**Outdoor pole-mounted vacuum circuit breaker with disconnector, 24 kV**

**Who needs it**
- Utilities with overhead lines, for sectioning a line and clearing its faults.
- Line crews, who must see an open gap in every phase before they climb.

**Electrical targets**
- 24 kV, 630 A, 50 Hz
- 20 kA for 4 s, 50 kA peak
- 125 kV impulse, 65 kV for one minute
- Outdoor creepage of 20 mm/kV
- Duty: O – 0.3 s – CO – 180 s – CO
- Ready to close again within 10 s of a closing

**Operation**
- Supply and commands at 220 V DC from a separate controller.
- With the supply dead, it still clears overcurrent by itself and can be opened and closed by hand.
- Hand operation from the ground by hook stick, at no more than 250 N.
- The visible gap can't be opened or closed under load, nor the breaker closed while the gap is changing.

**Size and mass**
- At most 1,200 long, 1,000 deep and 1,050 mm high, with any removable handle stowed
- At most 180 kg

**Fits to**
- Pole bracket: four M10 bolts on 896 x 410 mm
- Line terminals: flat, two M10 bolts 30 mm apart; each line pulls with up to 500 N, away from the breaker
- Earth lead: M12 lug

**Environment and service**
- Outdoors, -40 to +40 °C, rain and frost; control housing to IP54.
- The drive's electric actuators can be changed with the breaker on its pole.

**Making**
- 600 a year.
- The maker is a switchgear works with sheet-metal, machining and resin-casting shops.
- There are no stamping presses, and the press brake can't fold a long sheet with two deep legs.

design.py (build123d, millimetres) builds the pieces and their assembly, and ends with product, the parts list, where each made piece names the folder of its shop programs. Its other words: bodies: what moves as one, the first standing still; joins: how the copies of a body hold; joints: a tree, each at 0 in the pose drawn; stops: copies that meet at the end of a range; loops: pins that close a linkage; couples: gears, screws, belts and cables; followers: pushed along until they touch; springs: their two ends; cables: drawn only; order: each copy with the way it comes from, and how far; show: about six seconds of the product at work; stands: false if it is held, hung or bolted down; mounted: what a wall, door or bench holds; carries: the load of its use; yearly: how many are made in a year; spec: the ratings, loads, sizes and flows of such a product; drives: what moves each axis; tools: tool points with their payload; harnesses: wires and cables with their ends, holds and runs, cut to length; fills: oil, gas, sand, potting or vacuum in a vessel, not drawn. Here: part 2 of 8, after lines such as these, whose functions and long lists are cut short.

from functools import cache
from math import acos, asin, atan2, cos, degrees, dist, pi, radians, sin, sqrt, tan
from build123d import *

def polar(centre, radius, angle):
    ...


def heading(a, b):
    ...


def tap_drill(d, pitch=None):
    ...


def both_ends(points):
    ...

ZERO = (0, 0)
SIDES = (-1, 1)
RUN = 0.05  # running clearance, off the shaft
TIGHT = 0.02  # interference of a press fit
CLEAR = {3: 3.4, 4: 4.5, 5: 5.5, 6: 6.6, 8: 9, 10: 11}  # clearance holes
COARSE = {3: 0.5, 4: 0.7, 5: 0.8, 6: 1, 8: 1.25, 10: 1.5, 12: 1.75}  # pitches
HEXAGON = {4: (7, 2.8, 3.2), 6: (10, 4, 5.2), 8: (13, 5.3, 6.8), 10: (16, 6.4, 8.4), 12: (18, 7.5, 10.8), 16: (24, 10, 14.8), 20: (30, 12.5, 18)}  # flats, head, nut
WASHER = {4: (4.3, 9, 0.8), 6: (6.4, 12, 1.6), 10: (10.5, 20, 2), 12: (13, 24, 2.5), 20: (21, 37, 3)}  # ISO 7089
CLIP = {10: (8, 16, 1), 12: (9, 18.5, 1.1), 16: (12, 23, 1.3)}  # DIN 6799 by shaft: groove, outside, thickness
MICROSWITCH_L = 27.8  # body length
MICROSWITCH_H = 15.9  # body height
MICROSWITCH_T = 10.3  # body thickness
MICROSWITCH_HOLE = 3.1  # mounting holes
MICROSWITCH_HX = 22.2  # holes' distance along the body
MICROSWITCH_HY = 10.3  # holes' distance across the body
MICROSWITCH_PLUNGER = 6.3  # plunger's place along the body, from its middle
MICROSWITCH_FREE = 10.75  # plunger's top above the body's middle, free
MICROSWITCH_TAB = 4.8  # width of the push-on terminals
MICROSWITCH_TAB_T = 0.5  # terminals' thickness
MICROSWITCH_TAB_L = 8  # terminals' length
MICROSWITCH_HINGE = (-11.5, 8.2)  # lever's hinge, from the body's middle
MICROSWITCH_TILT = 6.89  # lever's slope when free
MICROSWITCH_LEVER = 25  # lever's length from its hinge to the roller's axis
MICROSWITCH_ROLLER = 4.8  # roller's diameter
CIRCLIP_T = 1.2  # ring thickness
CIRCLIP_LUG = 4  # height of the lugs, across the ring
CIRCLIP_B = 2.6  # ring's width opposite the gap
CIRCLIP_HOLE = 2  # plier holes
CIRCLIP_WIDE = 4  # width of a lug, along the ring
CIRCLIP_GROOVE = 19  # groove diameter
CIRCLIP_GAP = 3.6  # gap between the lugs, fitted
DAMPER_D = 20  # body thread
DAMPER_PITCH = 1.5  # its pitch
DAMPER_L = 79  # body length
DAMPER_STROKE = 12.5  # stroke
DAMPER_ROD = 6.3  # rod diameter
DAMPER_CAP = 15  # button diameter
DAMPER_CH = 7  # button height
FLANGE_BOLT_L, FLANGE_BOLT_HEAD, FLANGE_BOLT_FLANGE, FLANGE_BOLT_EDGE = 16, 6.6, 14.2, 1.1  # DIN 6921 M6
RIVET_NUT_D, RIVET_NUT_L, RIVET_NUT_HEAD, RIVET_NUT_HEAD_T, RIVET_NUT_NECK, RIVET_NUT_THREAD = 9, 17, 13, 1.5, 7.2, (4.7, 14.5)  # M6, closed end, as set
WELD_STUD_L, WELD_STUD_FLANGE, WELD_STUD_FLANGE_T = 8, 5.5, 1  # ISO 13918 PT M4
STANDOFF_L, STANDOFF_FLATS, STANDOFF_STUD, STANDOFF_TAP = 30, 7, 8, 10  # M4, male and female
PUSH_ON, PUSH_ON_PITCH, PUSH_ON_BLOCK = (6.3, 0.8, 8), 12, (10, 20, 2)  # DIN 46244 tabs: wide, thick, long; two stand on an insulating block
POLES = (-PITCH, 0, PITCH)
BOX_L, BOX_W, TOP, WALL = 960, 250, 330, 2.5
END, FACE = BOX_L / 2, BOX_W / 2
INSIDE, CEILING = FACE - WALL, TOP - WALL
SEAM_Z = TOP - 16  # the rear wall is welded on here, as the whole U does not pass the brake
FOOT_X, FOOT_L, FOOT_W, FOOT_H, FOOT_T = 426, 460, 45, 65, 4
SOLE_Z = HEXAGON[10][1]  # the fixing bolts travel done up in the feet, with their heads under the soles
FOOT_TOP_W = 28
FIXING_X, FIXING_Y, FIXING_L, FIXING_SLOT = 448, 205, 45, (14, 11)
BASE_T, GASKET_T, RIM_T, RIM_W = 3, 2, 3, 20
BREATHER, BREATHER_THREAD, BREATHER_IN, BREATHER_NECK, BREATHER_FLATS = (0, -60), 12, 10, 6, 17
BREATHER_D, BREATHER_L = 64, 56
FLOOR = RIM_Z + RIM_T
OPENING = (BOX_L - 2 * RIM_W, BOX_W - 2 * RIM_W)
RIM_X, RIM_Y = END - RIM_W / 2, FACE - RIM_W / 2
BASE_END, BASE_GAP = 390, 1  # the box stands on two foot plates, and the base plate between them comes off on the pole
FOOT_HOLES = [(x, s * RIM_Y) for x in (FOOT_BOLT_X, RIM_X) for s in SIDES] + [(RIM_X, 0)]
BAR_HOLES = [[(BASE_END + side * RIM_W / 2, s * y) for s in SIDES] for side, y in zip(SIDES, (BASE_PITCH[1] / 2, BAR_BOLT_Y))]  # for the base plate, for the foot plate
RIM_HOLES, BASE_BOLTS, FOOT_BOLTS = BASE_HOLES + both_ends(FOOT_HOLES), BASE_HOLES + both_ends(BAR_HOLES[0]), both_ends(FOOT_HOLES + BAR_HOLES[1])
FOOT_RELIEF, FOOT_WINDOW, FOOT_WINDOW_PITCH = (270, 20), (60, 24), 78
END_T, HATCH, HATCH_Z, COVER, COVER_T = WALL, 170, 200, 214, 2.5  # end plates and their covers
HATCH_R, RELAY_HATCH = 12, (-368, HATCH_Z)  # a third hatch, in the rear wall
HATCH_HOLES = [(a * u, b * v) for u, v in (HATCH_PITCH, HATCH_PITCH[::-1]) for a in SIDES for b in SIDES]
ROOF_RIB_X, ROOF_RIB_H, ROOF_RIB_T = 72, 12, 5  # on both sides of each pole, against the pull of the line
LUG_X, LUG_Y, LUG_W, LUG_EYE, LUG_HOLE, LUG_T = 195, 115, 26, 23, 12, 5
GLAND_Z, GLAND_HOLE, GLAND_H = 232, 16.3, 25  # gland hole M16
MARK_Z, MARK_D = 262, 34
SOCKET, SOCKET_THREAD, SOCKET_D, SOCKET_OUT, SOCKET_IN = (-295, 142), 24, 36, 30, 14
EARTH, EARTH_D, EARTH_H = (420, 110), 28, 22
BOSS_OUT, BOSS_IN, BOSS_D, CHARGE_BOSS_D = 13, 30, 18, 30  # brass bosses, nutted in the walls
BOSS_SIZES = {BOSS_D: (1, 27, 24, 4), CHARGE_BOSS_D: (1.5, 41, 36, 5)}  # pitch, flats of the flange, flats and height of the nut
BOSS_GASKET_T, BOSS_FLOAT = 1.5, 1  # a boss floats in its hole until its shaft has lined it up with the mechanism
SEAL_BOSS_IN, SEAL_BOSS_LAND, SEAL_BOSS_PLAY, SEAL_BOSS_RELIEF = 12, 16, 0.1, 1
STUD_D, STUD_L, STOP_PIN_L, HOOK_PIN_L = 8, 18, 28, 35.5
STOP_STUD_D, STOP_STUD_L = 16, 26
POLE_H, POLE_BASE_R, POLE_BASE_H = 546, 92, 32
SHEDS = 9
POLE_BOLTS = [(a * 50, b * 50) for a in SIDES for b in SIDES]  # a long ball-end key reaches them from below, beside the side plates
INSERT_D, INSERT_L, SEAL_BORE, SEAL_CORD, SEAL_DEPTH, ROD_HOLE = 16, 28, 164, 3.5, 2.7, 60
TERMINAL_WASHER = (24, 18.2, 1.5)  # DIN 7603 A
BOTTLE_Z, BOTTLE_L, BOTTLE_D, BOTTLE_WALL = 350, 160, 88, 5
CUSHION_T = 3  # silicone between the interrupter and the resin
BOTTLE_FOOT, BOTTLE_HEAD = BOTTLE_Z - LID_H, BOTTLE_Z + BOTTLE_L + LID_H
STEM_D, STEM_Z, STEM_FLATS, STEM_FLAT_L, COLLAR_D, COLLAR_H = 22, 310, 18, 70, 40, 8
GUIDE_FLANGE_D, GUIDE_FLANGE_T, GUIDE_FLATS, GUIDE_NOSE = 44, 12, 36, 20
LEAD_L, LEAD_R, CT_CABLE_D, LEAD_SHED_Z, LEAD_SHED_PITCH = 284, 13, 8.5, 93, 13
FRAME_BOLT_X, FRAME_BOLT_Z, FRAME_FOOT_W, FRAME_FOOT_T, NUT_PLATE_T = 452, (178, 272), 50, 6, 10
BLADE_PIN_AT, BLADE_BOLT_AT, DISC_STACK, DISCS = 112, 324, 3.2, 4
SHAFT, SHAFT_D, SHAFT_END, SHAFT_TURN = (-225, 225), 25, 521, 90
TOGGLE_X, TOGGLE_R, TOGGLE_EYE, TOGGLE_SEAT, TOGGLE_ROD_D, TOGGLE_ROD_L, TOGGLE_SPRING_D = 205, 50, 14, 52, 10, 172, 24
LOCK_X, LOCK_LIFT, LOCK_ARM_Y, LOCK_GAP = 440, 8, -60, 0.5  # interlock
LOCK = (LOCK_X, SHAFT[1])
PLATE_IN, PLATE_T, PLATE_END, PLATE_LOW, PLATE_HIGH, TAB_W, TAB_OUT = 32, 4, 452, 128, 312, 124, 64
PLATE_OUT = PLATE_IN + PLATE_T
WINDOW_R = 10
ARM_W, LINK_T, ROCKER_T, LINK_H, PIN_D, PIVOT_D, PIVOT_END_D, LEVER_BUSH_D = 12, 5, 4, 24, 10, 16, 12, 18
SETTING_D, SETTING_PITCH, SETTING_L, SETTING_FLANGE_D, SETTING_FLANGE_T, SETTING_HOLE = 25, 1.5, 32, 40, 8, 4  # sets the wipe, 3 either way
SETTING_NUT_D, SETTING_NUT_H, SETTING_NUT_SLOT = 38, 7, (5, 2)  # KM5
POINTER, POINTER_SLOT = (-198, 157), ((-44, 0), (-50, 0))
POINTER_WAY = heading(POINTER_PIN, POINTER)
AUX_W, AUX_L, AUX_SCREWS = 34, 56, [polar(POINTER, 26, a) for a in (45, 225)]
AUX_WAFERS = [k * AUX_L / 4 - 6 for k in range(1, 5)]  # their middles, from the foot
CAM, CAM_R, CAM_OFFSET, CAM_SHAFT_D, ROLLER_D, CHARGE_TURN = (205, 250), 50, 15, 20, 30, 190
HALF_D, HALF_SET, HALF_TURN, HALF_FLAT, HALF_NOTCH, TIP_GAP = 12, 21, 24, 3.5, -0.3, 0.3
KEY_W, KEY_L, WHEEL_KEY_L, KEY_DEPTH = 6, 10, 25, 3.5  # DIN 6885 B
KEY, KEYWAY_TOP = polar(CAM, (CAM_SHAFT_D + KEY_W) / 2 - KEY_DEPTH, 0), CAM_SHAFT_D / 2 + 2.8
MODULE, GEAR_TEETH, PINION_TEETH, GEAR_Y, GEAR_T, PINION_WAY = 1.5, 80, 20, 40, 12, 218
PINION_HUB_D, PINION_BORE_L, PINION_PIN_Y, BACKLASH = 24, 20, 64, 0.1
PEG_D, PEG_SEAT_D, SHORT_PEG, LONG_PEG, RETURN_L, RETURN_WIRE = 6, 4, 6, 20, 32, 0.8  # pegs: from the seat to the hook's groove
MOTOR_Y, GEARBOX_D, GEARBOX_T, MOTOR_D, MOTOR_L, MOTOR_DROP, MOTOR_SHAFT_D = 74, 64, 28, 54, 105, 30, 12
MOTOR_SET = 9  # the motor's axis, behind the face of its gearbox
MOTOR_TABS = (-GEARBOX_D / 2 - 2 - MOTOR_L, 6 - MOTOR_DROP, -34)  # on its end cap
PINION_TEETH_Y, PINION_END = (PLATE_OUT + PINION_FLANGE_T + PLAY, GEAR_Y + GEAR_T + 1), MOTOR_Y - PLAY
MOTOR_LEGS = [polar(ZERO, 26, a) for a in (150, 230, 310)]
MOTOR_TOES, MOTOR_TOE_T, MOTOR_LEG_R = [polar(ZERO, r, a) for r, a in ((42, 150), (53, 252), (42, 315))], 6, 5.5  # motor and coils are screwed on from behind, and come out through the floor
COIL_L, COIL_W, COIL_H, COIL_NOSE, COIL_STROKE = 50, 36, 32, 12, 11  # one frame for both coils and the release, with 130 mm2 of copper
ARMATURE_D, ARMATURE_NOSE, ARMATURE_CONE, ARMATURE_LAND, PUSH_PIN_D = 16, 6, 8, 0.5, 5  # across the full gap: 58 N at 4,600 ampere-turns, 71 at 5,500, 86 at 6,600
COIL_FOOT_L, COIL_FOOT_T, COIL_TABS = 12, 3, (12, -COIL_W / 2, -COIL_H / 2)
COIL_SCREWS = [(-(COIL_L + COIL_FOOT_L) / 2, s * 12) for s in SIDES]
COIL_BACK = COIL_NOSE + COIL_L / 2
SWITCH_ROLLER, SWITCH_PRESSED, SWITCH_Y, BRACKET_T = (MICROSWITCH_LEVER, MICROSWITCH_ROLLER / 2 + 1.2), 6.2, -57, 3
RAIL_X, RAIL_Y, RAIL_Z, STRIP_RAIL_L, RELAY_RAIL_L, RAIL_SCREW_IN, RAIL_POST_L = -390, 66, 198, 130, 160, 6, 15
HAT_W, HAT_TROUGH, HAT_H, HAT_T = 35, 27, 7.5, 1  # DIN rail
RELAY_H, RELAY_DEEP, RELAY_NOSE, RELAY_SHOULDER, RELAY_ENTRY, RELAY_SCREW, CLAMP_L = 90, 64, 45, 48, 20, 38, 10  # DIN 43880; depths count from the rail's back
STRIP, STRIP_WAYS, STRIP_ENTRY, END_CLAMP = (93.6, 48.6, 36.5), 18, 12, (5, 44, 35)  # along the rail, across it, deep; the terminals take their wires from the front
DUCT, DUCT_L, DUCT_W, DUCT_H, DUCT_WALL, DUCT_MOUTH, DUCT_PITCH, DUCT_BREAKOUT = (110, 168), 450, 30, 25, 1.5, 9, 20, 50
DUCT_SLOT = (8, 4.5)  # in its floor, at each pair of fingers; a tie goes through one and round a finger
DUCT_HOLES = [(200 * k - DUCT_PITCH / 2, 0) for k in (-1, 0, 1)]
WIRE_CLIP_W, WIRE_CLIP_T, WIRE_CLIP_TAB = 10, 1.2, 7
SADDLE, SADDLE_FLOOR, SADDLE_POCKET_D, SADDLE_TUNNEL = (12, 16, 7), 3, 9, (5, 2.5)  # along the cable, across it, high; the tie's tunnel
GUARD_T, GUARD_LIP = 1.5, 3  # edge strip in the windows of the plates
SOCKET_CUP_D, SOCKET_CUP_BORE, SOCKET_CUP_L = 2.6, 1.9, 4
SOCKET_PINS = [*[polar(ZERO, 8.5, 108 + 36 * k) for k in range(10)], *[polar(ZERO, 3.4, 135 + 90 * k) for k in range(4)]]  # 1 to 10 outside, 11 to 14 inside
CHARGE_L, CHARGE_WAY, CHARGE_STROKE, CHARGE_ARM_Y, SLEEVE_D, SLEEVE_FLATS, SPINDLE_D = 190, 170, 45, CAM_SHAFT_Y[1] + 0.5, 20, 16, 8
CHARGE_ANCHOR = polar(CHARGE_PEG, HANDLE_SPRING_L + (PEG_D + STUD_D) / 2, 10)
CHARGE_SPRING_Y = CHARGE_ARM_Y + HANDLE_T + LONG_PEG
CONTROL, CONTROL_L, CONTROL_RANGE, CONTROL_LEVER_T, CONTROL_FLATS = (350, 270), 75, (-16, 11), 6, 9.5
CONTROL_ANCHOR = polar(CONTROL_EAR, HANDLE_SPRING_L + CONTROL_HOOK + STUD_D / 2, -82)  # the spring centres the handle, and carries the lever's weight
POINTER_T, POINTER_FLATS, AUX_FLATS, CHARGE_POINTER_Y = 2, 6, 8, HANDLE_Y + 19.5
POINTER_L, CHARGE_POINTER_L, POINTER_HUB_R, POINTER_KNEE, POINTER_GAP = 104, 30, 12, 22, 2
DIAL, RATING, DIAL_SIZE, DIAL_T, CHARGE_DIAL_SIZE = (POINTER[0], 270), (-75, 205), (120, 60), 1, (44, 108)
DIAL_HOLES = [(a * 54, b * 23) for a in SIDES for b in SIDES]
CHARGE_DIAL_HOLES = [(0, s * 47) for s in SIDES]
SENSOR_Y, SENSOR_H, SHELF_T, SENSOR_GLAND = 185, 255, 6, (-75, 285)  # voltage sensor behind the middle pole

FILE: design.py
SENSOR_R, SENSOR_FOOT_R, SENSOR_SHED_R, SENSOR_SHED_Z, SENSOR_SHED_PITCH, SHELF_W = 20, 26, 38, 45, 22, 60
SENSOR_HEAD_R, SENSOR_HEAD_Z, SENSOR_HEAD_TAP = 11, TOP + SHELF_T + SENSOR_H + 6, 10
LOOP_D, LOOP_TIE = 16, (-46, 747)  # its black lead, and where that is tied
STAY_W, STAY_LEG, STAY_WASHER = 20, -14, (14, 6.4, 1.5)  # stands on the sensor's head and keeps the lead off the pole's sheds in wind
LEAD_LUG_D, LEAD_LUG_KNEE, LEAD_LUG_FALL, LEAD_LUG_BARREL, LEAD_LUG_L = 28, 38, 15, 9, 16  # in place of the middle terminal's washer
TIE_TAIL = [((LOOP_TIE[0], 734), 270), ((-47, 708), 255), ((-60, 697), 187), ((-88, 695), 187), ((-106, 686), 220)]  # the loose end of that tie: points, and its way there

# Coil springs: outside, wire, active coils, free length (of tension springs: between their two pins)
CLOSING_COIL, OPENING_COIL, TOGGLE_COIL = (50, 8, 18, 218), (28, 4, 29, 158), (TOGGLE_SPRING_D, 3.5, 17, 130)
RETURN_COIL, HANDLE_COIL, LOCK_COIL, CONTACT_COIL = (7, RETURN_WIRE, 20, 26), (15, 2, 30, 82), (17, 1.4, 4, 29), (33, 6.5, 6, 76.5)


# Outlines and profiles
def outline(points):
    """A face through corners (u, v) or (u, v, radius)."""
    runs = []
    for before, corner, after in zip([points[-1], *points], points, [*points[1:], points[0]]):
        here = Vector(corner[:2])
        if len(corner) == 2:
            runs.append([here])
            continue
        a, b = ((Vector(p[:2]) - here).normalized() for p in (before, after))
        half, radius = acos(a.dot(b)) / 2, corner[2]
        runs.append([here + a * (radius / tan(half)), here + (a + b).normalized() * (radius / sin(half) - radius), here + b * (radius / tan(half))])
    edges = []
    for run, following in zip(runs, [*runs[1:], runs[0]]):
        if len(run) == 3:
            edges.append(Edge.make_three_point_arc(*run))
        if (following[0] - run[-1]).length > 1e-6:
            edges.append(Edge.make_line(run[-1], following[0]))
    face = Face(Wire(edges))
    return face if face.normal_at().Z > 0 else -face


def lathe(points):
    """A half section (radius, z) to revolve about Z."""
    return Plane.XZ * outline(points)


def stepped(start, *steps, bore=0, edge=0.5):
    """The half section of a turned piece from z = start; each step is (diameter, z at its end). Both ends are chamfered."""
    points, z = [], start
    for d, end in steps:
        points += [(d / 2, z), (d / 2, end)]
        z = end
    first, last = points[0][0], points[-1][0]
    return lathe([(bore / 2, start), (first - edge, start), (first, start + edge), *points[1:-1], (last, z - edge), (last - edge, z), (bore / 2, z)])


def folded(path, thickness, radius=None):
    """The section of a sheet bent along a centre line; the inside radius is one thickness unless it is given."""
    radius = radius or thickness
    ways = [heading(a, b) for a, b in zip(path, path[1:])]
    skins = {side: [] for side in SIDES}
    for point, before, after in zip(path, [ways[0], *ways], [*ways, ways[-1]]):
        bend = (after - before + 180) % 360 - 180
        for side, skin in skins.items():
            corner = polar(point, side * thickness / 2 / cos(radians(bend / 2)), before + bend / 2 + 90)
            skin.append((*corner, radius if bend * side > 0 else radius + thickness) if abs(bend) > 1e-6 else corner)
    return outline(skins[-1] + skins[1][::-1])


def arm(a, radius_a, b, radius_b):
    """Two round ends and their tangents."""
    way, spread = heading(a, b), degrees(acos((radius_a - radius_b) / dist(a, b)))
    root = [polar(a, radius_a, way + turn) for turn in (spread, 180, -spread)]
    tip = [polar(b, radius_b, way + turn) for turn in (-spread, 0, spread)]
    return Face(Wire([Edge.make_three_point_arc(*root), Edge.make_line(root[2], tip[0]), Edge.make_three_point_arc(*tip), Edge.make_line(tip[2], root[0])]))


def sector(radius, start, end):
    rim = [polar(ZERO, radius, a) for a in (start, (start + end) / 2, end)]
    return Face(Wire([Edge.make_line(ZERO, rim[0]), Edge.make_three_point_arc(*rim), Edge.make_line(rim[2], ZERO)]))


def flatted(d, flats):
    """A round with two flats, for a hub that carries torque."""
    with BuildSketch() as shape:
        Circle(d / 2)
        Rectangle(d, flats, mode=Mode.INTERSECT)
    return shape.sketch


def squared(d, flats):
    """A round with four flats."""
    with BuildSketch() as shape:
        Circle(d / 2)
        Rectangle(flats, flats, mode=Mode.INTERSECT)
    return shape.sketch


def shed(core, radius, z, under=3, over=7, lip=2):
    """Corners of one shed in a half section that runs upward."""
    return [(core, z - under, lip), (radius, z - lip / 2, 0.4 * lip), (radius, z + lip / 2, 0.4 * lip), (core, z + over, lip)]


def face_groove(bore, cord, z, depth):
    """Corners of the groove for an O-ring in the flat face at z of a half section, from the inside outward."""
    middle, half = (bore + cord) / 2, 0.7 * cord
    return [(middle - half, z), (middle - half + 0.2, z + depth), (middle + half - 0.2, z + depth), (middle + half, z)]


def toothed(teeth):
    """A spur gear of 20 degrees with a tooth on +x."""
    pitch = MODULE * teeth / 2
    base, root, tip = pitch * cos(radians(20)), pitch - 1.25 * MODULE, pitch + MODULE
    involute = lambda r: tan(acos(min(base / r, 1))) - acos(min(base / r, 1))
    half = lambda r: degrees(pi / 2 / teeth - BACKLASH / 2 / pitch + involute(pitch) - involute(r))
    edges = []
    for k in range(teeth):
        at = lambda r, side, k=k: polar(ZERO, r, 360 * k / teeth + side * half(r))
        for side in SIDES:
            edges.append(Edge.make_three_point_arc(at(max(base, root), side), at(pitch, side), at(tip, side)))
            if base > root:
                edges.append(Edge.make_line(at(root, side), at(base, side)))
        edges += [Edge.make_line(at(tip, -1), at(tip, 1)), Edge.make_line(at(root, 1), at(root, -1, k + 1))]
    return Face(Wire(edges))


def less(point, origin):
    return (point[0] - origin[0], point[1] - origin[1])


def spaced(length, count):
    """The middles of equal parts of a length, from its own middle."""
    return [length * ((k + 0.5) / count - 0.5) for k in range(count)]


def pierce(d, *places):
    """Round holes in the sketch that is being drawn."""
    with Locations(*(places or [ZERO])):
        Circle(d / 2, mode=Mode.SUBTRACT)


def drill(plane, d, depth, *places):
    """Holes in the piece that is being built, from a plane along its normal (against it, if the depth is negative)."""
    with BuildSketch(plane) as holes:
        with Locations(*(places or [ZERO])):
            Circle(d / 2)
    extrude(holes.sketch, depth, mode=Mode.SUBTRACT)


def tapped(plane, d, depth, place=ZERO):
    """A blind thread, as drill; the tap drill goes two pitches deeper."""
    core, floor = tap_drill(d) / 2, abs(depth) + 2 * COARSE[d]
    mouth = Plane(plane.location * Pos(*place) * Rot(180 * (depth < 0), 0, 0))
    revolve(mouth * lathe([ZERO, (d / 2, 0), (d / 2, abs(depth)), (core, abs(depth)), (core, floor), (0, floor + 0.6 * core)]), Axis(mouth.origin, mouth.z_dir), mode=Mode.SUBTRACT)


def blend(shape, radius):
    """Rounds the inside corners of the outline that is being drawn."""
    face = shape.sketch_local.face()
    metal = lambda corner: sum(face.is_inside(polar((corner.X, corner.Y), 0.1, a)) for a in range(2, 360, 10))
    fillet([corner for corner in face.outer_wire().vertices() if metal(corner) > 19], radius)


def keyed_bore(d=CAM_SHAFT_D):
    """The cam shaft's bore with its keyway on +x, in the sketch that is being drawn."""
    pierce(d)
    Rectangle(KEYWAY_TOP, KEY_W, align=(Align.MIN, Align.CENTER), mode=Mode.SUBTRACT)


def drive_square(d, flats, z, length):
    """Four flats from z on, on the shaft that is being built."""
    with BuildSketch(Plane.XY.offset(z)) as waste:
        Circle(d)
        Rectangle(flats, flats, mode=Mode.SUBTRACT)
    extrude(waste.sketch, length, mode=Mode.SUBTRACT)


def two_flats_on(d, flats, z, length):
    """Two flats that face x, from z on, on the round piece that is being built."""
    with Locations(*[(s * (flats + d) / 2, 0, z + length / 2) for s in SIDES]):
        Box(d, d, length, mode=Mode.SUBTRACT)


def clip_groove(d, z, way=1, under=RUN):
    """Steps of a shaft up to and through the groove of an E-clip that bears at z and lies toward way."""
    groove, _, thick = CLIP[d]
    low, high = sorted((z, z + way * (thick + 0.05)))
    return (d - under, low), (groove, high)


def seal_groove(d, z):
    """Steps of a shaft up to and through the groove of an O-ring of 1.5 cord."""
    return (d - RUN, z - 1), (d - 2.4, z + 1)


UP = (Align.CENTER, Align.CENTER, Align.MIN)


# Standard parts
def make_ring(outside, bore, length):
    """Sleeves, bushes, bearings, washers, and coil springs at their fitted length."""
    with BuildPart() as ring:
        Cylinder(outside / 2, length, align=UP)
        Hole(bore / 2)
    return ring.part


def make_washer(d):
    bore, outside, thick = WASHER[d]
    return make_ring(outside, bore, thick)


def make_wrapped_bush():
    return make_ring(LEVER_BUSH_D + 2 * TIGHT, PIVOT_D, ARM_W)


def make_rod(d, length, start=0):
    with BuildPart() as rod:
        revolve(stepped(start, (d, start + length)))
    return rod.part


def hexagon(flats, height):
    with BuildPart() as head:
        revolve(stepped(0, (1.2 * flats, height), edge=min(0.11 * flats, 0.45 * height)))
        with BuildSketch():
            RegularPolygon(flats / 2, 6, major_radius=False)
        extrude(amount=height, mode=Mode.INTERSECT)
    return head.part


def make_bolt(d, length):
    with BuildPart() as bolt:
        add(hexagon(*HEXAGON[d][:2]))
        revolve(stepped(-length, (d, 1)))
    return bolt.part


def make_nut(d, height=None, flats=None):
    with BuildPart() as nut:
        add(hexagon(flats or HEXAGON[d][0], height or HEXAGON[d][2]))
        Hole(d / 2)
    return nut.part


def make_boss_nut(d):
    flats, height = BOSS_SIZES[d][2:]
    return make_nut(d, height, flats)


def make_lock_nut():
    with BuildPart() as nut:
        add(make_nut(8))
        revolve(stepped(HEXAGON[8][2] - 1, (12.2, 9.2), bore=8, edge=0.9))
    return nut.part


def make_setting_nut():
    wide, deep = SETTING_NUT_SLOT
    with BuildPart() as nut:
        revolve(stepped(0, (SETTING_NUT_D, SETTING_NUT_H), bore=SETTING_D, edge=1))
        with PolarLocations(SETTING_NUT_D / 2, 4):
            Box(2 * deep, wide, SETTING_NUT_H, align=UP, mode=Mode.SUBTRACT)
    return nut.part


def make_flange_bolt():
    flats, rim = HEXAGON[6][0], FLANGE_BOLT_FLANGE / 2
    with BuildPart() as bolt:
        add(hexagon(flats, FLANGE_BOLT_HEAD))
        revolve(lathe([ZERO, (rim, 0), (rim, FLANGE_BOLT_EDGE), (0, FLANGE_BOLT_EDGE + 0.44 * rim)]))
        revolve(stepped(-FLANGE_BOLT_L, (6, 1)))
    return bolt.part


def make_rivet_nut():
    """z = 0 is the face of the sheet; the collar that folds out behind it is left off"""
    with BuildPart() as nut:
        revolve(stepped(-RIVET_NUT_L, (RIVET_NUT_D, 0), (RIVET_NUT_HEAD, RIVET_NUT_HEAD_T), edge=0.3))
        for d, depth in zip((RIVET_NUT_NECK, 6), RIVET_NUT_THREAD):
            drill(Plane.XY.offset(-depth), d, RIVET_NUT_L)
    return nut.part


def make_weld_stud():
    with BuildPart() as stud:
        Cylinder(WELD_STUD_FLANGE / 2, WELD_STUD_FLANGE_T, align=UP)
        revolve(stepped(0, (3.5, 2), (4, WELD_STUD_L), edge=0.4))
    return stud.part


def make_cap_screw(d, length):
    with BuildPart() as screw:
        revolve(stepped(-length, (d, 0), (1.5 * d + 1, d), edge=0.1 * d))
        with BuildSketch(Plane.XY.offset(d)):
            RegularPolygon(0.4 * d, 6, major_radius=False)
        extrude(amount=-0.55 * d, mode=Mode.SUBTRACT)
    return screw.part


def make_pan_screw(d, length):
    with BuildPart() as screw:
        revolve(lathe([(0, -length), (d / 2, -length), (d / 2, 0), (d, 0), (d, 0.78 * d, 0.4 * d), (0, 0.78 * d)]))
        with BuildSketch(Plane.XY.offset(0.3 * d)):
            Rectangle(d, 0.2 * d)
            Rectangle(0.2 * d, d)
        extrude(amount=d, mode=Mode.SUBTRACT)
    return screw.part


def make_countersunk_screw(d, length):
    with BuildPart() as screw:
        revolve(lathe([(0, -length), (d / 2, -length), (d / 2, -0.62 * d), (1.12 * d, 0), ZERO]))
        with BuildSketch():
            RegularPolygon(0.3 * d, 6, major_radius=False)
        extrude(amount=-0.4 * d, mode=Mode.SUBTRACT)
    return screw.part


def make_clip(groove, outside, thick):
    with BuildPart() as clip:
        with BuildSketch():
            Circle(outside / 2)
            pierce(groove)
            Rectangle(outside, 0.85 * groove, align=(Align.MIN, Align.CENTER), mode=Mode.SUBTRACT)
        extrude(amount=thick)
    return clip.part


def make_spring_pin(d, length):
    with BuildPart() as pin:
        revolve(stepped(0, (d, length), bore=0.6 * d, edge=0.3))
        Box(d, 0.1 * d, length, align=(Align.MIN, Align.CENTER, Align.MIN), mode=Mode.SUBTRACT)
    return pin.part


def make_o_ring(bore, cord):
    with BuildPart() as ring:
        Torus((bore + cord) / 2, cord / 2)
    return ring.part


def make_standoff(length=STANDOFF_L):
    with BuildPart() as post:
        add(hexagon(STANDOFF_FLATS, length))
        revolve(stepped(-STANDOFF_STUD, (4, 1)))
        drill(Plane.XY.offset(length), 4, -STANDOFF_TAP)
    return post.part


def make_dial_post():
    with BuildPart() as post:
        add(hexagon(STANDOFF_FLATS, STANDOFF_L))
        for z in (0, STANDOFF_L - STANDOFF_TAP):
            drill(Plane.XY.offset(z), 4, STANDOFF_TAP)
    return post.part


def make_key(length):
    with BuildPart() as key:
        Box(KEY_W, KEY_W, length)
    return key.part


def make_disc_stack():
    """Disc springs 16 x 8.2 x 0.6, laid alternately and pressed."""
    step = DISC_STACK / DISCS
    with BuildPart() as stack:
        outer = [(8 if k % 2 == 0 else 6.8, k * step) for k in range(DISCS + 1)]
        revolve(lathe([(4.1, 0), *outer, (4.1, DISC_STACK)]))
    return stack.part


def make_gland():
    with BuildPart() as gland:
        revolve(lathe([(0, -8), (8, -8), (8, 0), (7.6, 0), (7.6, 19), (9.4, 19), (9.4, GLAND_H, 4), (0, GLAND_H)]))
        add(hexagon(19, 3.5))
        with Locations((0, 0, 5.5)):
            add(hexagon(19, 14))
        Hole(CT_CABLE_D / 2)
    return gland.part


def make_breather():
    """The box is gasketed all round and breathes only through this cartridge of silica gel, so no dew forms in the poles. It is changed from outside."""
    with BuildPart() as cartridge:
        add(hexagon(BREATHER_FLATS, BREATHER_NECK))
        revolve(stepped(-BREATHER_IN, (BREATHER_THREAD, BREATHER_NECK), (BREATHER_D, BREATHER_L)))
        Hole(BREATHER_THREAD / 4)
    return cartridge.part


def make_socket():
    """The sealed control socket under its black cap."""
    with BuildPart() as socket:
        revolve(stepped(-SOCKET_IN, (SOCKET_THREAD, 0), (SOCKET_D, 4), (28, 10), (SOCKET_D, SOCKET_OUT), edge=1.5))
        drill(Plane.XY.offset(12), 3, SOCKET_OUT, *[polar(ZERO, SOCKET_D / 2 + 0.5, 30 * k + 15) for k in range(12)])
        with Locations(*[(*p, -SOCKET_IN - SOCKET_CUP_L) for p in SOCKET_PINS]):
            Cylinder(SOCKET_CUP_D / 2, SOCKET_CUP_L, align=UP)  # solder cups
        drill(Plane.XY.offset(-SOCKET_IN), SOCKET_CUP_BORE, -SOCKET_CUP_L, *SOCKET_PINS)
    return socket.part


def push_on_tabs(*planes, root=0):
    """A pair of tabs on each plane of the unit that is being built, their width along its x; the block reaches into the unit by root."""
    along, across, high = PUSH_ON_BLOCK
    with Locations(*planes):
        with Locations((0, 0, -root)):
            Box(along, across, root + high, align=UP)
        with Locations(*[(0, s * PUSH_ON_PITCH / 2, high) for s in SIDES]):
            Box(*PUSH_ON, align=UP)


MOTOR_TAB_PLANE = Plane(MOTOR_TABS, x_dir=(0, 0, 1), z_dir=(-1, 0, 0))
COIL_TAB_PLANE = Plane(COIL_TABS, x_dir=(-1, 0, 0), z_dir=(0, -1, 0))
AUX_TAB_PLANES = [Plane((-AUX_W / 2, 0, z), x_dir=(0, 0, 1), z_dir=(-1, 0, 0)) for z in AUX_WAFERS]


def make_motor_case():
    """Right-angle gear motor on three legs; z = 0 is the plate that it stands on, and it lies toward -z."""
    leg = MOTOR_Y - PLATE_OUT
    with BuildPart() as case:
        revolve(stepped(-leg - GEARBOX_T, (GEARBOX_D + 2, -leg), edge=1))
        with BuildSketch():
            with Locations(*MOTOR_LEGS):
                Circle(MOTOR_LEG_R)
        extrude(amount=-leg)
        with BuildSketch():
            for heel, toe in zip(MOTOR_LEGS, MOTOR_TOES):
                add(arm(heel, MOTOR_LEG_R + 1, toe, MOTOR_LEG_R + 1))
            pierce(CLEAR[6], *MOTOR_TOES)
        extrude(amount=-MOTOR_TOE_T)
        with BuildSketch(Plane.YZ.offset(-GEARBOX_D / 2 - 2)):
            with Locations((-MOTOR_DROP, -leg - MOTOR_SET)):
                Circle(MOTOR_D / 2)
        extrude(amount=-MOTOR_L)
        with Locations((-8, -MOTOR_DROP, -leg - GEARBOX_T / 2)):
            Box(GEARBOX_D - 8, 24, GEARBOX_T - 6)
        drill(Plane.XY.offset(-leg), MOTOR_SHAFT_D + RUN, -20)
        push_on_tabs(MOTOR_TAB_PLANE)
    return case.part


def make_motor_shaft():
    """z = 0 is its cross hole."""
    with BuildPart() as shaft:
        revolve(stepped(PINION_END - PINION_BORE_L + 2 - PINION_PIN_Y, (MOTOR_SHAFT_D, MOTOR_Y + 19.9 - PINION_PIN_Y)))
        cross_holes(4, 0, 0)
    return shaft.part


def make_solenoid():
    """A closed-frame push solenoid with a conical pole, which pushes toward +x; z = 0 is the plate, and it lies toward -z."""
    bore, pin, pole = ARMATURE_D / 2 + RUN, PUSH_PIN_D / 2 + RUN, ARMATURE_NOSE + COIL_STROKE
    with BuildPart() as frame:
        with Locations((0, 0, -COIL_H / 2)):
            Box(COIL_L, COIL_W, COIL_H)
        fillet(frame.edges().filter_by(Axis.Y), 2)
        room = outline([(-COIL_L, 0), (-COIL_L, bore), (pole - ARMATURE_CONE, bore), (pole, pin + ARMATURE_LAND), (pole, pin), (COIL_L, pin), (COIL_L, 0)])
        revolve(Pos(0, 0, -COIL_H / 2) * room, Axis((0, 0, -COIL_H / 2), (1, 0, 0)), mode=Mode.SUBTRACT)
        with Locations((2 - COIL_L / 2, 0)):
            Box(COIL_FOOT_L + 2, COIL_W, COIL_FOOT_T, align=(Align.MAX, Align.CENTER, Align.MAX))
        drill(Plane.XY, CLEAR[4], -COIL_FOOT_T, *COIL_SCREWS)
        push_on_tabs(COIL_TAB_PLANE)
    return frame.part


def make_solenoid_plunger():
    """Armature, push pin and the collar that stops it at rest, along z from the solenoid's middle."""
    front, tail, iron, pin = COIL_L / 2, -COIL_L / 2 - COIL_STROKE, ARMATURE_D / 2, PUSH_PIN_D / 2
    with BuildPart() as plunger:
        revolve(lathe([(0, tail), (iron, tail), (iron, ARMATURE_NOSE - ARMATURE_CONE), (pin + ARMATURE_LAND, ARMATURE_NOSE), (pin, ARMATURE_NOSE),
                       (pin, front), (pin + 2, front), (pin + 2, front + 1.5), (pin, front + 1.5), (pin, COIL_BACK, 2.4), (0, COIL_BACK)]))
    return plunger.part


def make_microswitch_body():
    mid = MICROSWITCH_T / 2
    with BuildPart() as body:
        with Locations((0, 0, mid)):
            Box(MICROSWITCH_L, MICROSWITCH_H, MICROSWITCH_T)
        fillet(body.edges().filter_by(Axis.Z), 1)
        with Locations(*[(*MICROSWITCH_HINGE, z) for z in (1.2, MICROSWITCH_T - 1.2)]):
            Box(3, 2, 2.4)  # ears that hold the lever's pin
        with Locations((*MICROSWITCH_HINGE, mid)):
            Cylinder(0.8, MICROSWITCH_T - 2, mode=Mode.SUBTRACT)
        with Locations(*[(s * MICROSWITCH_HX / 2, -s * MICROSWITCH_HY / 2, mid) for s in (-1, 1)]):
            Cylinder(MICROSWITCH_HOLE / 2, MICROSWITCH_T, mode=Mode.SUBTRACT)
        with Locations((0, 0, MICROSWITCH_T)):
            Box(14, 8, 0.5, mode=Mode.SUBTRACT)  # the sunk field for the ratings
        with Locations(Location((MICROSWITCH_PLUNGER, MICROSWITCH_H / 2, mid), (90, 0, 0))):
            Cylinder(2, 12, mode=Mode.SUBTRACT)
        with Locations((-9, -MICROSWITCH_H / 2 - MICROSWITCH_TAB_L / 2 + 0.5, mid)):
            Box(MICROSWITCH_TAB_T, MICROSWITCH_TAB_L + 1, MICROSWITCH_TAB)  # common
        with Locations(*[(MICROSWITCH_L / 2 + MICROSWITCH_TAB_L / 2 - 0.5, y, mid) for y in (4.5, -1.5)]):
            Box(MICROSWITCH_TAB_L + 1, MICROSWITCH_TAB_T, MICROSWITCH_TAB)  # normally closed, normally open
        with Locations(Location((-9, -MICROSWITCH_H / 2 - MICROSWITCH_TAB_L + 3, mid), (0, 90, 0))):
            Cylinder(0.8, 3, mode=Mode.SUBTRACT)
        with Locations(Location((MICROSWITCH_L / 2 + MICROSWITCH_TAB_L - 3, 1.5, mid), (90, 0, 0))):
            Cylinder(0.8, 9, mode=Mode.SUBTRACT)
    return body.part

def make_microswitch_lever():
    mid, roller = MICROSWITCH_T / 2, MICROSWITCH_ROLLER / 2
    with BuildPart() as lever:
        with Locations(Location((*MICROSWITCH_HINGE, mid), (0, 0, MICROSWITCH_TILT))):
            Cylinder(0.7, MICROSWITCH_T - 2.2)  # the pin that it swings on
            with Locations((MICROSWITCH_LEVER / 2, 0.65, 0)):
                Box(MICROSWITCH_LEVER, 0.5, 4.4)
            with Locations(*[(MICROSWITCH_LEVER, roller / 2 + 0.9, s * 1.95) for s in SIDES]):
                Box(3, roller + 1, 0.5)  # cheeks
            with Locations(SWITCH_ROLLER):
                Cylinder(roller, 3.2)
                Cylinder(0.8, 5)
        with Locations(Location((MICROSWITCH_PLUNGER, MICROSWITCH_FREE + 0.1, mid), (90, 0, 0))):
            Cylinder(1.5, 4, align=UP)  # the plunger, which goes down with the lever
    return lever.part


def make_circlip():
    inner = CIRCLIP_GROOVE / 2  # it sits on the groove's floor
    across = CIRCLIP_GAP / 2 + CIRCLIP_WIDE / 2  # from the middle to a plier hole
    with BuildPart() as ring:
        with BuildSketch() as flat:
            with Locations((0, 0.2 * CIRCLIP_B)):
                Circle(inner + 0.8 * CIRCLIP_B)  # off centre: the ring thins towards its lugs
            with Locations((-across, -0.6 * inner), (across, -0.6 * inner)):
                Rectangle(CIRCLIP_WIDE, inner + CIRCLIP_LUG, align=(Align.CENTER, Align.MAX))
            Circle(inner + CIRCLIP_LUG, mode=Mode.INTERSECT)
            Circle(inner, mode=Mode.SUBTRACT)
            Rectangle(CIRCLIP_GAP, inner + 2 * CIRCLIP_LUG, align=(Align.CENTER, Align.MAX), mode=Mode.SUBTRACT)
            fillet(flat.vertices(), 0.15 * CIRCLIP_B)
            down = sqrt((inner + CIRCLIP_LUG - CIRCLIP_HOLE) ** 2 - across**2)
            with Locations((-across, -down), (across, -down)):
                Circle(CIRCLIP_HOLE / 2, mode=Mode.SUBTRACT)  # for the pliers
        extrude(amount=CIRCLIP_T)
    return ring.part


def make_damper_body():
    high = (Align.CENTER, Align.CENTER, Align.MAX)
    with BuildPart() as body:
        Cylinder(DAMPER_D / 2 - DAMPER_PITCH, DAMPER_L, align=high)
        with Locations((0, 0, -3)):
            Cylinder(DAMPER_D / 2, DAMPER_L - 3 - 0.4 * DAMPER_D, align=high)
        with Locations(*[(0, s * (0.37 * DAMPER_D + 5), 0.3 * DAMPER_D - DAMPER_L) for s in SIDES]):
            Box(DAMPER_D, 10, DAMPER_D, align=high, mode=Mode.SUBTRACT)  # spanner flats
        Cylinder(DAMPER_ROD / 2 + 0.1, DAMPER_STROKE + 2 * DAMPER_ROD + 2, align=high, mode=Mode.SUBTRACT)
    return body.part


def make_damper_rod():
    with BuildPart() as rod:
        with Locations((0, 0, -2 * DAMPER_ROD)):
            Cylinder(DAMPER_ROD / 2, DAMPER_STROKE + 3 + 2 * DAMPER_ROD, align=UP)
        with Locations((0, 0, DAMPER_STROKE + 3)):
            Cylinder(DAMPER_CAP / 2, DAMPER_CH, align=UP)
        chamfer(rod.edges().group_by(Axis.Z)[-1], 0.3 * DAMPER_CH)
    return rod.part


def make_auxiliary_switch():
    """Four wafers on a foot."""
    screws = [less(p, POINTER) for p in AUX_SCREWS]
    with BuildPart() as case:
        with BuildSketch():
            add(arm(screws[0], 6, screws[1], 6))
            pierce(CLEAR[4], *screws)
        extrude(amount=3)
        revolve(stepped(0, *[step for k in range(1, 5) for step in ((AUX_W - 3, k * AUX_L / 4 - 12), (AUX_W, k * AUX_L / 4))]))
        drill(Plane.XY, 18.1, AUX_L - 4)
        push_on_tabs(*AUX_TAB_PLANES, root=4)
    return case.part


def make_auxiliary_rotor():
    with BuildPart() as rotor:
        revolve(stepped(0.2, (18, AUX_L - 4.2)))
        extrude(flatted(HALF_D, AUX_FLATS), 14, mode=Mode.SUBTRACT)
    return rotor.part


def make_mounting_rail(length):
    """Along y; z = 0 is its back."""
    side, lip = (HAT_TROUGH - HAT_T) / 2, HAT_H - HAT_T / 2
    half = [(side, HAT_T / 2), (side, lip), (HAT_W / 2, lip)]
    with BuildPart() as rail:
        extrude(Plane.XZ * folded([(-x, z) for x, z in reversed(half)] + half, HAT_T, 0.8), length / 2, both=True)
        drill(Plane.XY, CLEAR[4], HAT_T, *[(0, s * (length / 2 - RAIL_SCREW_IN)) for s in SIDES])
    return rail.part


def rail_unit(along, across, deep, *nose):
    """A housing with a foot that snaps over the lips of the rail."""
    lip, under = HAT_W / 2, HAT_H - HAT_T
    half = [(lip, HAT_H), (lip, under), (lip - 0.8, under), (lip, under - 2.5), (across / 2, under - 2.5), (across / 2, deep), *nose]
    with BuildPart() as unit:
        extrude(Plane.XZ * outline(half + [(-x, z) for x, z in reversed(half)]), along / 2, both=True)
    return unit.part


def make_end_clamp():
    return rail_unit(*END_CLAMP)


def make_terminal_strip():
    along, _, deep = STRIP
    with BuildPart() as strip:
        add(rail_unit(*STRIP))
        drill(Plane.XY.offset(deep), 3.4, -CLAMP_L, *[(s * STRIP_ENTRY, y) for s in SIDES for y in spaced(along, STRIP_WAYS)])
    return strip.part


def make_relay(wide, clamps):
    with BuildPart() as relay:
        add(rail_unit(wide, RELAY_H, RELAY_SHOULDER, (RELAY_NOSE / 2, RELAY_SHOULDER), (RELAY_NOSE / 2, RELAY_DEEP)))
        for s in SIDES:
            drill(Plane.XY.offset(RELAY_SHOULDER), 5, -10, *[(s * RELAY_SCREW, y) for y in spaced(wide, clamps)])
            drill(Plane.YZ.offset(s * RELAY_H / 2), 3.4, -s * CLAMP_L, *[(y, RELAY_ENTRY) for y in spaced(wide, clamps)])
    return relay.part


def make_wiring_duct():
    """Slotted, with fingers that close over the wires; two are broken out where the third transformer's cable leaves."""
    side, top = (DUCT_W - DUCT_WALL) / 2, DUCT_H - DUCT_WALL / 2
    half = [(side, DUCT_WALL / 2), (side, top), (DUCT_MOUTH / 2, top)]
    with BuildPart() as duct:
        extrude(Plane.YZ * folded([(-y, z) for y, z in reversed(half)] + half, DUCT_WALL), DUCT_L / 2, both=True)
        with BuildSketch(Plane.XY.offset(3 * DUCT_WALL)):
            with GridLocations(DUCT_PITCH, 0, DUCT_L // DUCT_PITCH, 1):
                Rectangle(DUCT_PITCH / 2, DUCT_W)
            with Locations((POLES[1] - DUCT[0] - DUCT_PITCH, DUCT_W / 2)):
                Rectangle(DUCT_BREAKOUT, DUCT_W)
        extrude(amount=DUCT_H, mode=Mode.SUBTRACT)
        with BuildSketch():
            with GridLocations(DUCT_PITCH, 0, DUCT_L // DUCT_PITCH + 1, 1):
                SlotOverall(*DUCT_SLOT)
        extrude(amount=DUCT_WALL, mode=Mode.SUBTRACT)
        drill(Plane.XY, CLEAR[4], DUCT_WALL, *DUCT_HOLES)
    return duct.part


def make_edge_guard(wide, high):
    """A U strip laid round a window of this size; z = 0 is the middle of the plate."""
    with BuildPart() as guard:
        with BuildSketch():
            RectangleRounded(wide + 2 * GUARD_LIP, high + 2 * GUARD_LIP, WINDOW_R + GUARD_LIP)
            RectangleRounded(wide - 2 * GUARD_T, high - 2 * GUARD_T, WINDOW_R - GUARD_T, mode=Mode.SUBTRACT)
        extrude(amount=PLATE_T / 2 + GUARD_T, both=True)
        with BuildSketch():
            Rectangle(2 * wide, 2 * high)
            RectangleRounded(wide, high, WINDOW_R, mode=Mode.SUBTRACT)
        extrude(amount=PLATE_T / 2, both=True, mode=Mode.SUBTRACT)
    return guard.part


def make_ring_lug(hole, palm, thickness, length, barrel):
    """The wire leaves toward +x."""
    with BuildPart() as lug:
        with BuildSketch():
            add(arm(ZERO, palm / 2, (palm + 1, 0), 0.3 * barrel))
            pierce(hole)
        extrude(amount=thickness)
        with BuildSketch(Plane.YZ.offset(length)):
            with Locations((0, (barrel + thickness) / 2)):
                Circle(barrel / 2)
        extrude(amount=palm - length)
    return lug.part


def make_sensor_lug():
    """The lead leaves toward +y, and downward."""
    _, hole, thick = TERMINAL_WASHER
    knee_at = (LEAD_LUG_KNEE, thick / 2)
    with BuildPart() as lug:
        extrude(Plane.YZ * folded([(-LEAD_LUG_D, thick / 2), knee_at, polar(knee_at, LEAD_LUG_L / 2, -LEAD_LUG_FALL)], thick), LEAD_LUG_D, both=True)
        extrude(arm(ZERO, LEAD_LUG_D / 2, (0, LEAD_LUG_KNEE + LEAD_LUG_L), LEAD_LUG_BARREL / 4), LEAD_LUG_L, both=True, mode=Mode.INTERSECT)
        with Locations(Pos(0, *knee_at) * Rot(-90 - LEAD_LUG_FALL, 0, 0) * Pos(0, -LEAD_LUG_BARREL / 2, 2 * thick)):
            Cylinder(LEAD_LUG_BARREL / 2, LEAD_LUG_L - 2 * thick, align=UP)
        Hole(hole / 2)
    return lug.part


def make_wire_clip(bore):
    """The wires run along x; the origin is under its screw, and the loop lies toward +y."""
    outside, reach = bore / 2 + WIRE_CLIP_T, bore / 2 + WIRE_CLIP_TAB
    with BuildPart() as clip:
        with BuildSketch(Plane.YZ):
            with Locations((-WIRE_CLIP_W / 2, 0)):
                Rectangle(reach + WIRE_CLIP_W / 2, 2 * WIRE_CLIP_T, align=(Align.MIN, Align.MIN))
            with Locations((reach, outside)):
                Circle(outside)
                pierce(bore)
        extrude(amount=WIRE_CLIP_W / 2, both=True)
        Hole(CLEAR[4] / 2)
    return clip.part


def make_tie_saddle():
    """The cable lies on it along x, and the tie passes under its two bars."""
    with BuildPart() as saddle:
        Box(*SADDLE, align=UP)
        fillet(saddle.edges().filter_by(Axis.Z), 2)
        drill(Plane.XY.offset(SADDLE_FLOOR), SADDLE_POCKET_D, SADDLE[2])
        with Locations((0, 0, SADDLE_FLOOR)):
            Box(SADDLE_TUNNEL[0], SADDLE[1], SADDLE_TUNNEL[1], align=UP, mode=Mode.SUBTRACT)
            CounterSinkHole(CLEAR[4] / 2, SADDLE_POCKET_D / 2, counter_sink_angle=90)
    return saddle.part


def make_voltage_sensor():
    with BuildPart() as sensor:
        sheds = [p for k in range(SHEDS) for p in shed(SENSOR_R, SENSOR_SHED_R, SENSOR_SHED_Z + k * SENSOR_SHED_PITCH)]
        revolve(lathe([ZERO, (SENSOR_FOOT_R, 0), (SENSOR_FOOT_R, 26), (SENSOR_R, 30), *sheds, (SENSOR_R, SENSOR_H - 14, 4), (SENSOR_HEAD_R, SENSOR_H - 14), (SENSOR_HEAD_R, SENSOR_H + 6, 3), (0, SENSOR_H + 6)]))
        drill(Plane.XY, 10, 20)
        drill(Plane.XY.offset(SENSOR_H + 6), 6, -SENSOR_HEAD_TAP)
    return sensor.part


# Box
def make_box_shell():
    side, roof = FACE - WALL / 2, TOP - WALL / 2
    with BuildPart() as shell:
        extrude(Plane.YZ * folded([(-side, FLOOR), (-side, roof), (side, roof), (side, SEAM_Z)], WALL), END, both=True)
        top, front = Plane.XY.offset(CEILING), Plane.XZ.offset(INSIDE)
        drill(top, ROD_HOLE, WALL, *[(x, 0) for x in POLES])
        drill(top, CLEAR[10], WALL, *[(x + a, b) for x in POLES for a, b in POLE_BOLTS])
        drill(front, GLAND_HOLE, WALL, *[(x, GLAND_Z) for x in POLES])
        drill(front, SOCKET_THREAD + 0.4, WALL, SOCKET)
        drill(front, BOSS_D + 2 * BOSS_FLOAT, WALL, LOCK)
        drill(front, CLEAR[10], WALL, *[(s * FRAME_BOLT_X, z) for s in SIDES for z in FRAME_BOLT_Z])
    return shell.part


def make_box_back():
    """x as in the breaker, and y as its z."""
    with BuildPart() as back:
        with BuildSketch():
            with Locations((0, (FLOOR + SEAM_Z) / 2)):
                Rectangle(BOX_L, SEAM_Z - FLOOR)
            pierce(BOSS_D + 0.3, CONTROL)
            pierce(BOSS_D + 2 * BOSS_FLOAT, POINTER)
            pierce(CHARGE_BOSS_D + 2 * BOSS_FLOAT, CAM)
            pierce(GLAND_HOLE, SENSOR_GLAND)
            pierce(STUD_D + 0.1, CHARGE_ANCHOR, CONTROL_ANCHOR)
            with Locations(RELAY_HATCH):
                RectangleRounded(HATCH, HATCH, HATCH_R, mode=Mode.SUBTRACT)
                pierce(RIVET_NUT_D, *HATCH_HOLES)
        extrude(amount=WALL)
    return back.part


def make_box_end():
    low, high = FLOOR - HATCH_Z, CEILING - HATCH_Z
    with BuildPart() as end:
        with BuildSketch():
            add(outline([(-INSIDE, low), (INSIDE, low), (INSIDE, high, WALL), (-INSIDE, high, WALL)]))
            RectangleRounded(HATCH, HATCH, HATCH_R, mode=Mode.SUBTRACT)
            pierce(RIVET_NUT_D, *HATCH_HOLES)
        extrude(amount=END_T)
    return end.part


def make_roof_rib():
    with BuildPart() as rib:
        extrude(outline([(-INSIDE, -ROOF_RIB_H), (INSIDE, -ROOF_RIB_H), (INSIDE, 0, WALL), (-INSIDE, 0, WALL)]), ROOF_RIB_T / 2, both=True)
    return rib.part


def panel(size, thickness, hole, places, window=None, corner=3):
    with BuildPart() as sheet:
        with BuildSketch():
            RectangleRounded(*size, corner)
            if window:
                RectangleRounded(*window, 5, mode=Mode.SUBTRACT)
            pierce(hole, *places)
        extrude(amount=thickness)
    return sheet.part


def make_box_rim():
    return panel((BOX_L, BOX_W), RIM_T, RIVET_NUT_D, RIM_HOLES, OPENING)


def make_rim_bar():
    """Lies across the rim's opening, over the seam of foot plate and base plate; it goes in after the mechanism."""
    return panel((2 * RIM_W, OPENING[1] - BASE_GAP), RIM_T, RIVET_NUT_D, [less(p, (BASE_END, 0)) for row in BAR_HOLES for p in row])


def make_base_gasket():
    with BuildPart() as gasket:
        with BuildSketch():
            RectangleRounded(BOX_L, BOX_W, 3)
            RectangleRounded(2 * (BASE_END - RIM_W), OPENING[1], 5, mode=Mode.SUBTRACT)
            with Locations(*both_ends([((BASE_END + END) / 2, 0)])):
                RectangleRounded(END - BASE_END - 2 * RIM_W, OPENING[1], 5, mode=Mode.SUBTRACT)
            pierce(RIVET_NUT_HEAD, *BASE_BOLTS, *FOOT_BOLTS)
        extrude(amount=GASKET_T)
    return gasket.part


def make_foot_plate():
    with BuildPart() as plate:
        with BuildSketch():
            with Locations(((BASE_END + END) / 2, 0)):
                RectangleRounded(END - BASE_END, BOX_W, 3)
            pierce(CLEAR[6], *FOOT_HOLES, *BAR_HOLES[1])
        extrude(amount=BASE_T)
    return plate.part


def make_base_plate():
    with BuildPart() as plate:
        add(panel((2 * (BASE_END - BASE_GAP), BOX_W), BASE_T, CLEAR[6], BASE_BOLTS))
        drill(Plane.XY, BREATHER_THREAD + 0.3, BASE_T, BREATHER)  # gland hole M12
    return plate.part


def make_end_gasket():
    return panel((COVER, COVER), GASKET_T, RIVET_NUT_HEAD, HATCH_HOLES, (HATCH, HATCH), corner=10)


def make_end_cover():
    return panel((COVER, COVER), COVER_T, CLEAR[6], HATCH_HOLES, corner=10)


def make_foot():
    mid = FOOT_T / 2
    with BuildPart() as foot:
        extrude(Plane.XZ * folded([(FOOT_W, SOLE_Z + mid), (mid, SOLE_Z + mid), (mid, FOOT_H - mid), (FOOT_TOP_W, FOOT_H - mid)], FOOT_T), FOOT_L / 2, both=True)
        with BuildSketch(Plane.XY.offset(SOLE_Z)):
            with Locations(*[(FIXING_X - FOOT_X, s * FIXING_Y) for s in SIDES]):
                SlotOverall(*FIXING_SLOT, rotation=90)  # M10 to the pole bracket
            with Locations((RIM_X - FOOT_X - FOOT_RELIEF[1] / 2, 0)):
                RectangleRounded(2 * FOOT_RELIEF[1], FOOT_RELIEF[0], WINDOW_R, align=(Align.MIN, Align.CENTER))  # lets a socket up to the bolts
        extrude(amount=FOOT_T, mode=Mode.SUBTRACT)
        with BuildSketch(Plane.YZ):
            with Locations(*[(k * FOOT_WINDOW_PITCH, (SOLE_Z + FOOT_H) / 2) for k in (-1, 0, 1)]):
                SlotOverall(*FOOT_WINDOW)
        extrude(amount=FOOT_T, mode=Mode.SUBTRACT)
    return foot.part


def make_lifting_lug():
    half, high = LUG_W / 2, LUG_EYE + LUG_W / 2
    with BuildPart() as lug:
        with BuildSketch():
            add(outline([(-half, 0), (half, 0), (half, high, half), (-half, high, half)]))
            pierce(LUG_HOLE, (0, LUG_EYE))
        extrude(amount=LUG_T / 2, both=True)
    return lug.part


def wall_boss(d, inward, bore):
    """z = 0 is the outer face of the wall; the shank is threaded up to a relief under the flange."""
    pitch, flats = BOSS_SIZES[d][:2]
    with BuildPart() as boss:
        revolve(stepped(-inward, (d, -BOSS_GASKET_T), (d - 1.6 * pitch, BOSS_GASKET_T), (flats + 3, BOSS_OUT), bore=bore))
        chamfer(boss.edges().filter_by(GeomType.CIRCLE).group_by(SortBy.RADIUS)[0], 0.8)
        two_flats_on(flats + 3, flats, BOSS_GASKET_T, BOSS_OUT)
    return boss.part


def make_shaft_boss():
    return wall_boss(BOSS_D, BOSS_IN, HALF_D)


def seal_boss(d, shaft):
    """For a shaft whose other bearing is in the mechanism: the short land lets it lean by half a degree."""
    land, bore, mouth = SEAL_BOSS_LAND - SEAL_BOSS_IN, (shaft + SEAL_BOSS_PLAY) / 2, (shaft + SEAL_BOSS_RELIEF) / 2
    with BuildPart() as boss:
        add(wall_boss(d, SEAL_BOSS_IN, 2 * bore))
        revolve(lathe([(0, land), (bore, land), (mouth, land + 1.5), (mouth, BOSS_OUT), (0, BOSS_OUT)]), mode=Mode.SUBTRACT)
    return boss.part


def make_seal_boss():
    return seal_boss(BOSS_D, HALF_D)


def make_charging_boss():
    return seal_boss(CHARGE_BOSS_D, SLEEVE_D)


def make_earth_boss():
    with BuildPart() as boss:
        revolve(stepped(0, (EARTH_D, EARTH_H), bore=12))
    return boss.part


def make_stud():
    return make_rod(STUD_D, STUD_L)


def make_stop_stud():
    return make_rod(STOP_STUD_D, STOP_STUD_L)


def make_stop_pin():
    return make_rod(STUD_D, STOP_PIN_L)


def make_hook_pin():
    with BuildPart() as pin:
        revolve(stepped(0, *hook_groove(STUD_D, FACE - CHARGE_SPRING_Y, 2), (STUD_D, HOOK_PIN_L)))
    return pin.part


def make_nut_plate():
    """Backs the wall where the disconnector's frame is bolted on; the origin is between the two bolts."""
    with BuildPart() as plate:
        with BuildSketch():
            RectangleRounded(30, FRAME_BOLT_Z[1] - FRAME_BOLT_Z[0] + 30, 3)
            pierce(10, *[(0, z - SHAFT[1]) for z in FRAME_BOLT_Z])
            pierce(BOSS_D + 14, (LOCK_X - FRAME_BOLT_X, 0))
        extrude(amount=NUT_PLATE_T)
    return plate.part


def make_sensor_shelf():
    root, half = POLE_BASE_R + 6 - SENSOR_Y, SHELF_W / 2
    with BuildPart() as shelf:
        with BuildSketch():
            add(outline([(-half, root, 3), (half, root, 3), (half, half, 20), (-half, half, 20)]))
            pierce(CLEAR[10])
        extrude(amount=SHELF_T)
    return shelf.part


def make_phase_disc():
    with BuildPart() as disc:
        Cylinder(MARK_D / 2, 1.5, align=UP)
    return disc.part


def make_rating_plate():
    return panel(DIAL_SIZE, DIAL_T, WELD_STUD_FLANGE + 0.5, DIAL_HOLES)


def make_position_dial():
    with BuildPart() as dial:
        add(make_rating_plate())
        with BuildSketch():
            for way in (POINTER_WAY, 180 - POINTER_WAY):  # closed, open
                with Locations(polar(less(POINTER, DIAL), POINTER_L + 18, way)):
                    Rectangle(30, 2, rotation=way)
        extrude(amount=0.3, mode=Mode.SUBTRACT)
    return dial.part


def make_charge_dial():
    """Stands on two posts in front of the charging handle, close behind its pointer."""
    with BuildPart() as dial:
        add(panel(CHARGE_DIAL_SIZE, DIAL_T, CLEAR[4], CHARGE_DIAL_HOLES, corner=12))
        drill(Plane.XY, SLEEVE_D, DIAL_T)
        with BuildSketch():
            for way in (90, 90 + CHARGE_TURN):  # run down, charged
                with Locations(polar(ZERO, CHARGE_POINTER_L + 5, way)):
                    Rectangle(12, 2, rotation=way)
        extrude(amount=0.3, mode=Mode.SUBTRACT)
    return dial.part


# Pole
def cushion_outside():
    """Corners of its half section, from the top down."""
    wall, head, foot = BOTTLE_D / 2 + CUSHION_T, BOTTLE_HEAD + CUSHION_T, BOTTLE_FOOT - CUSHION_T
    return [(COLLAR_D / 2, head), (wall, head, 8), (wall, foot, 8), (GUIDE_FLANGE_D / 2, foot)]
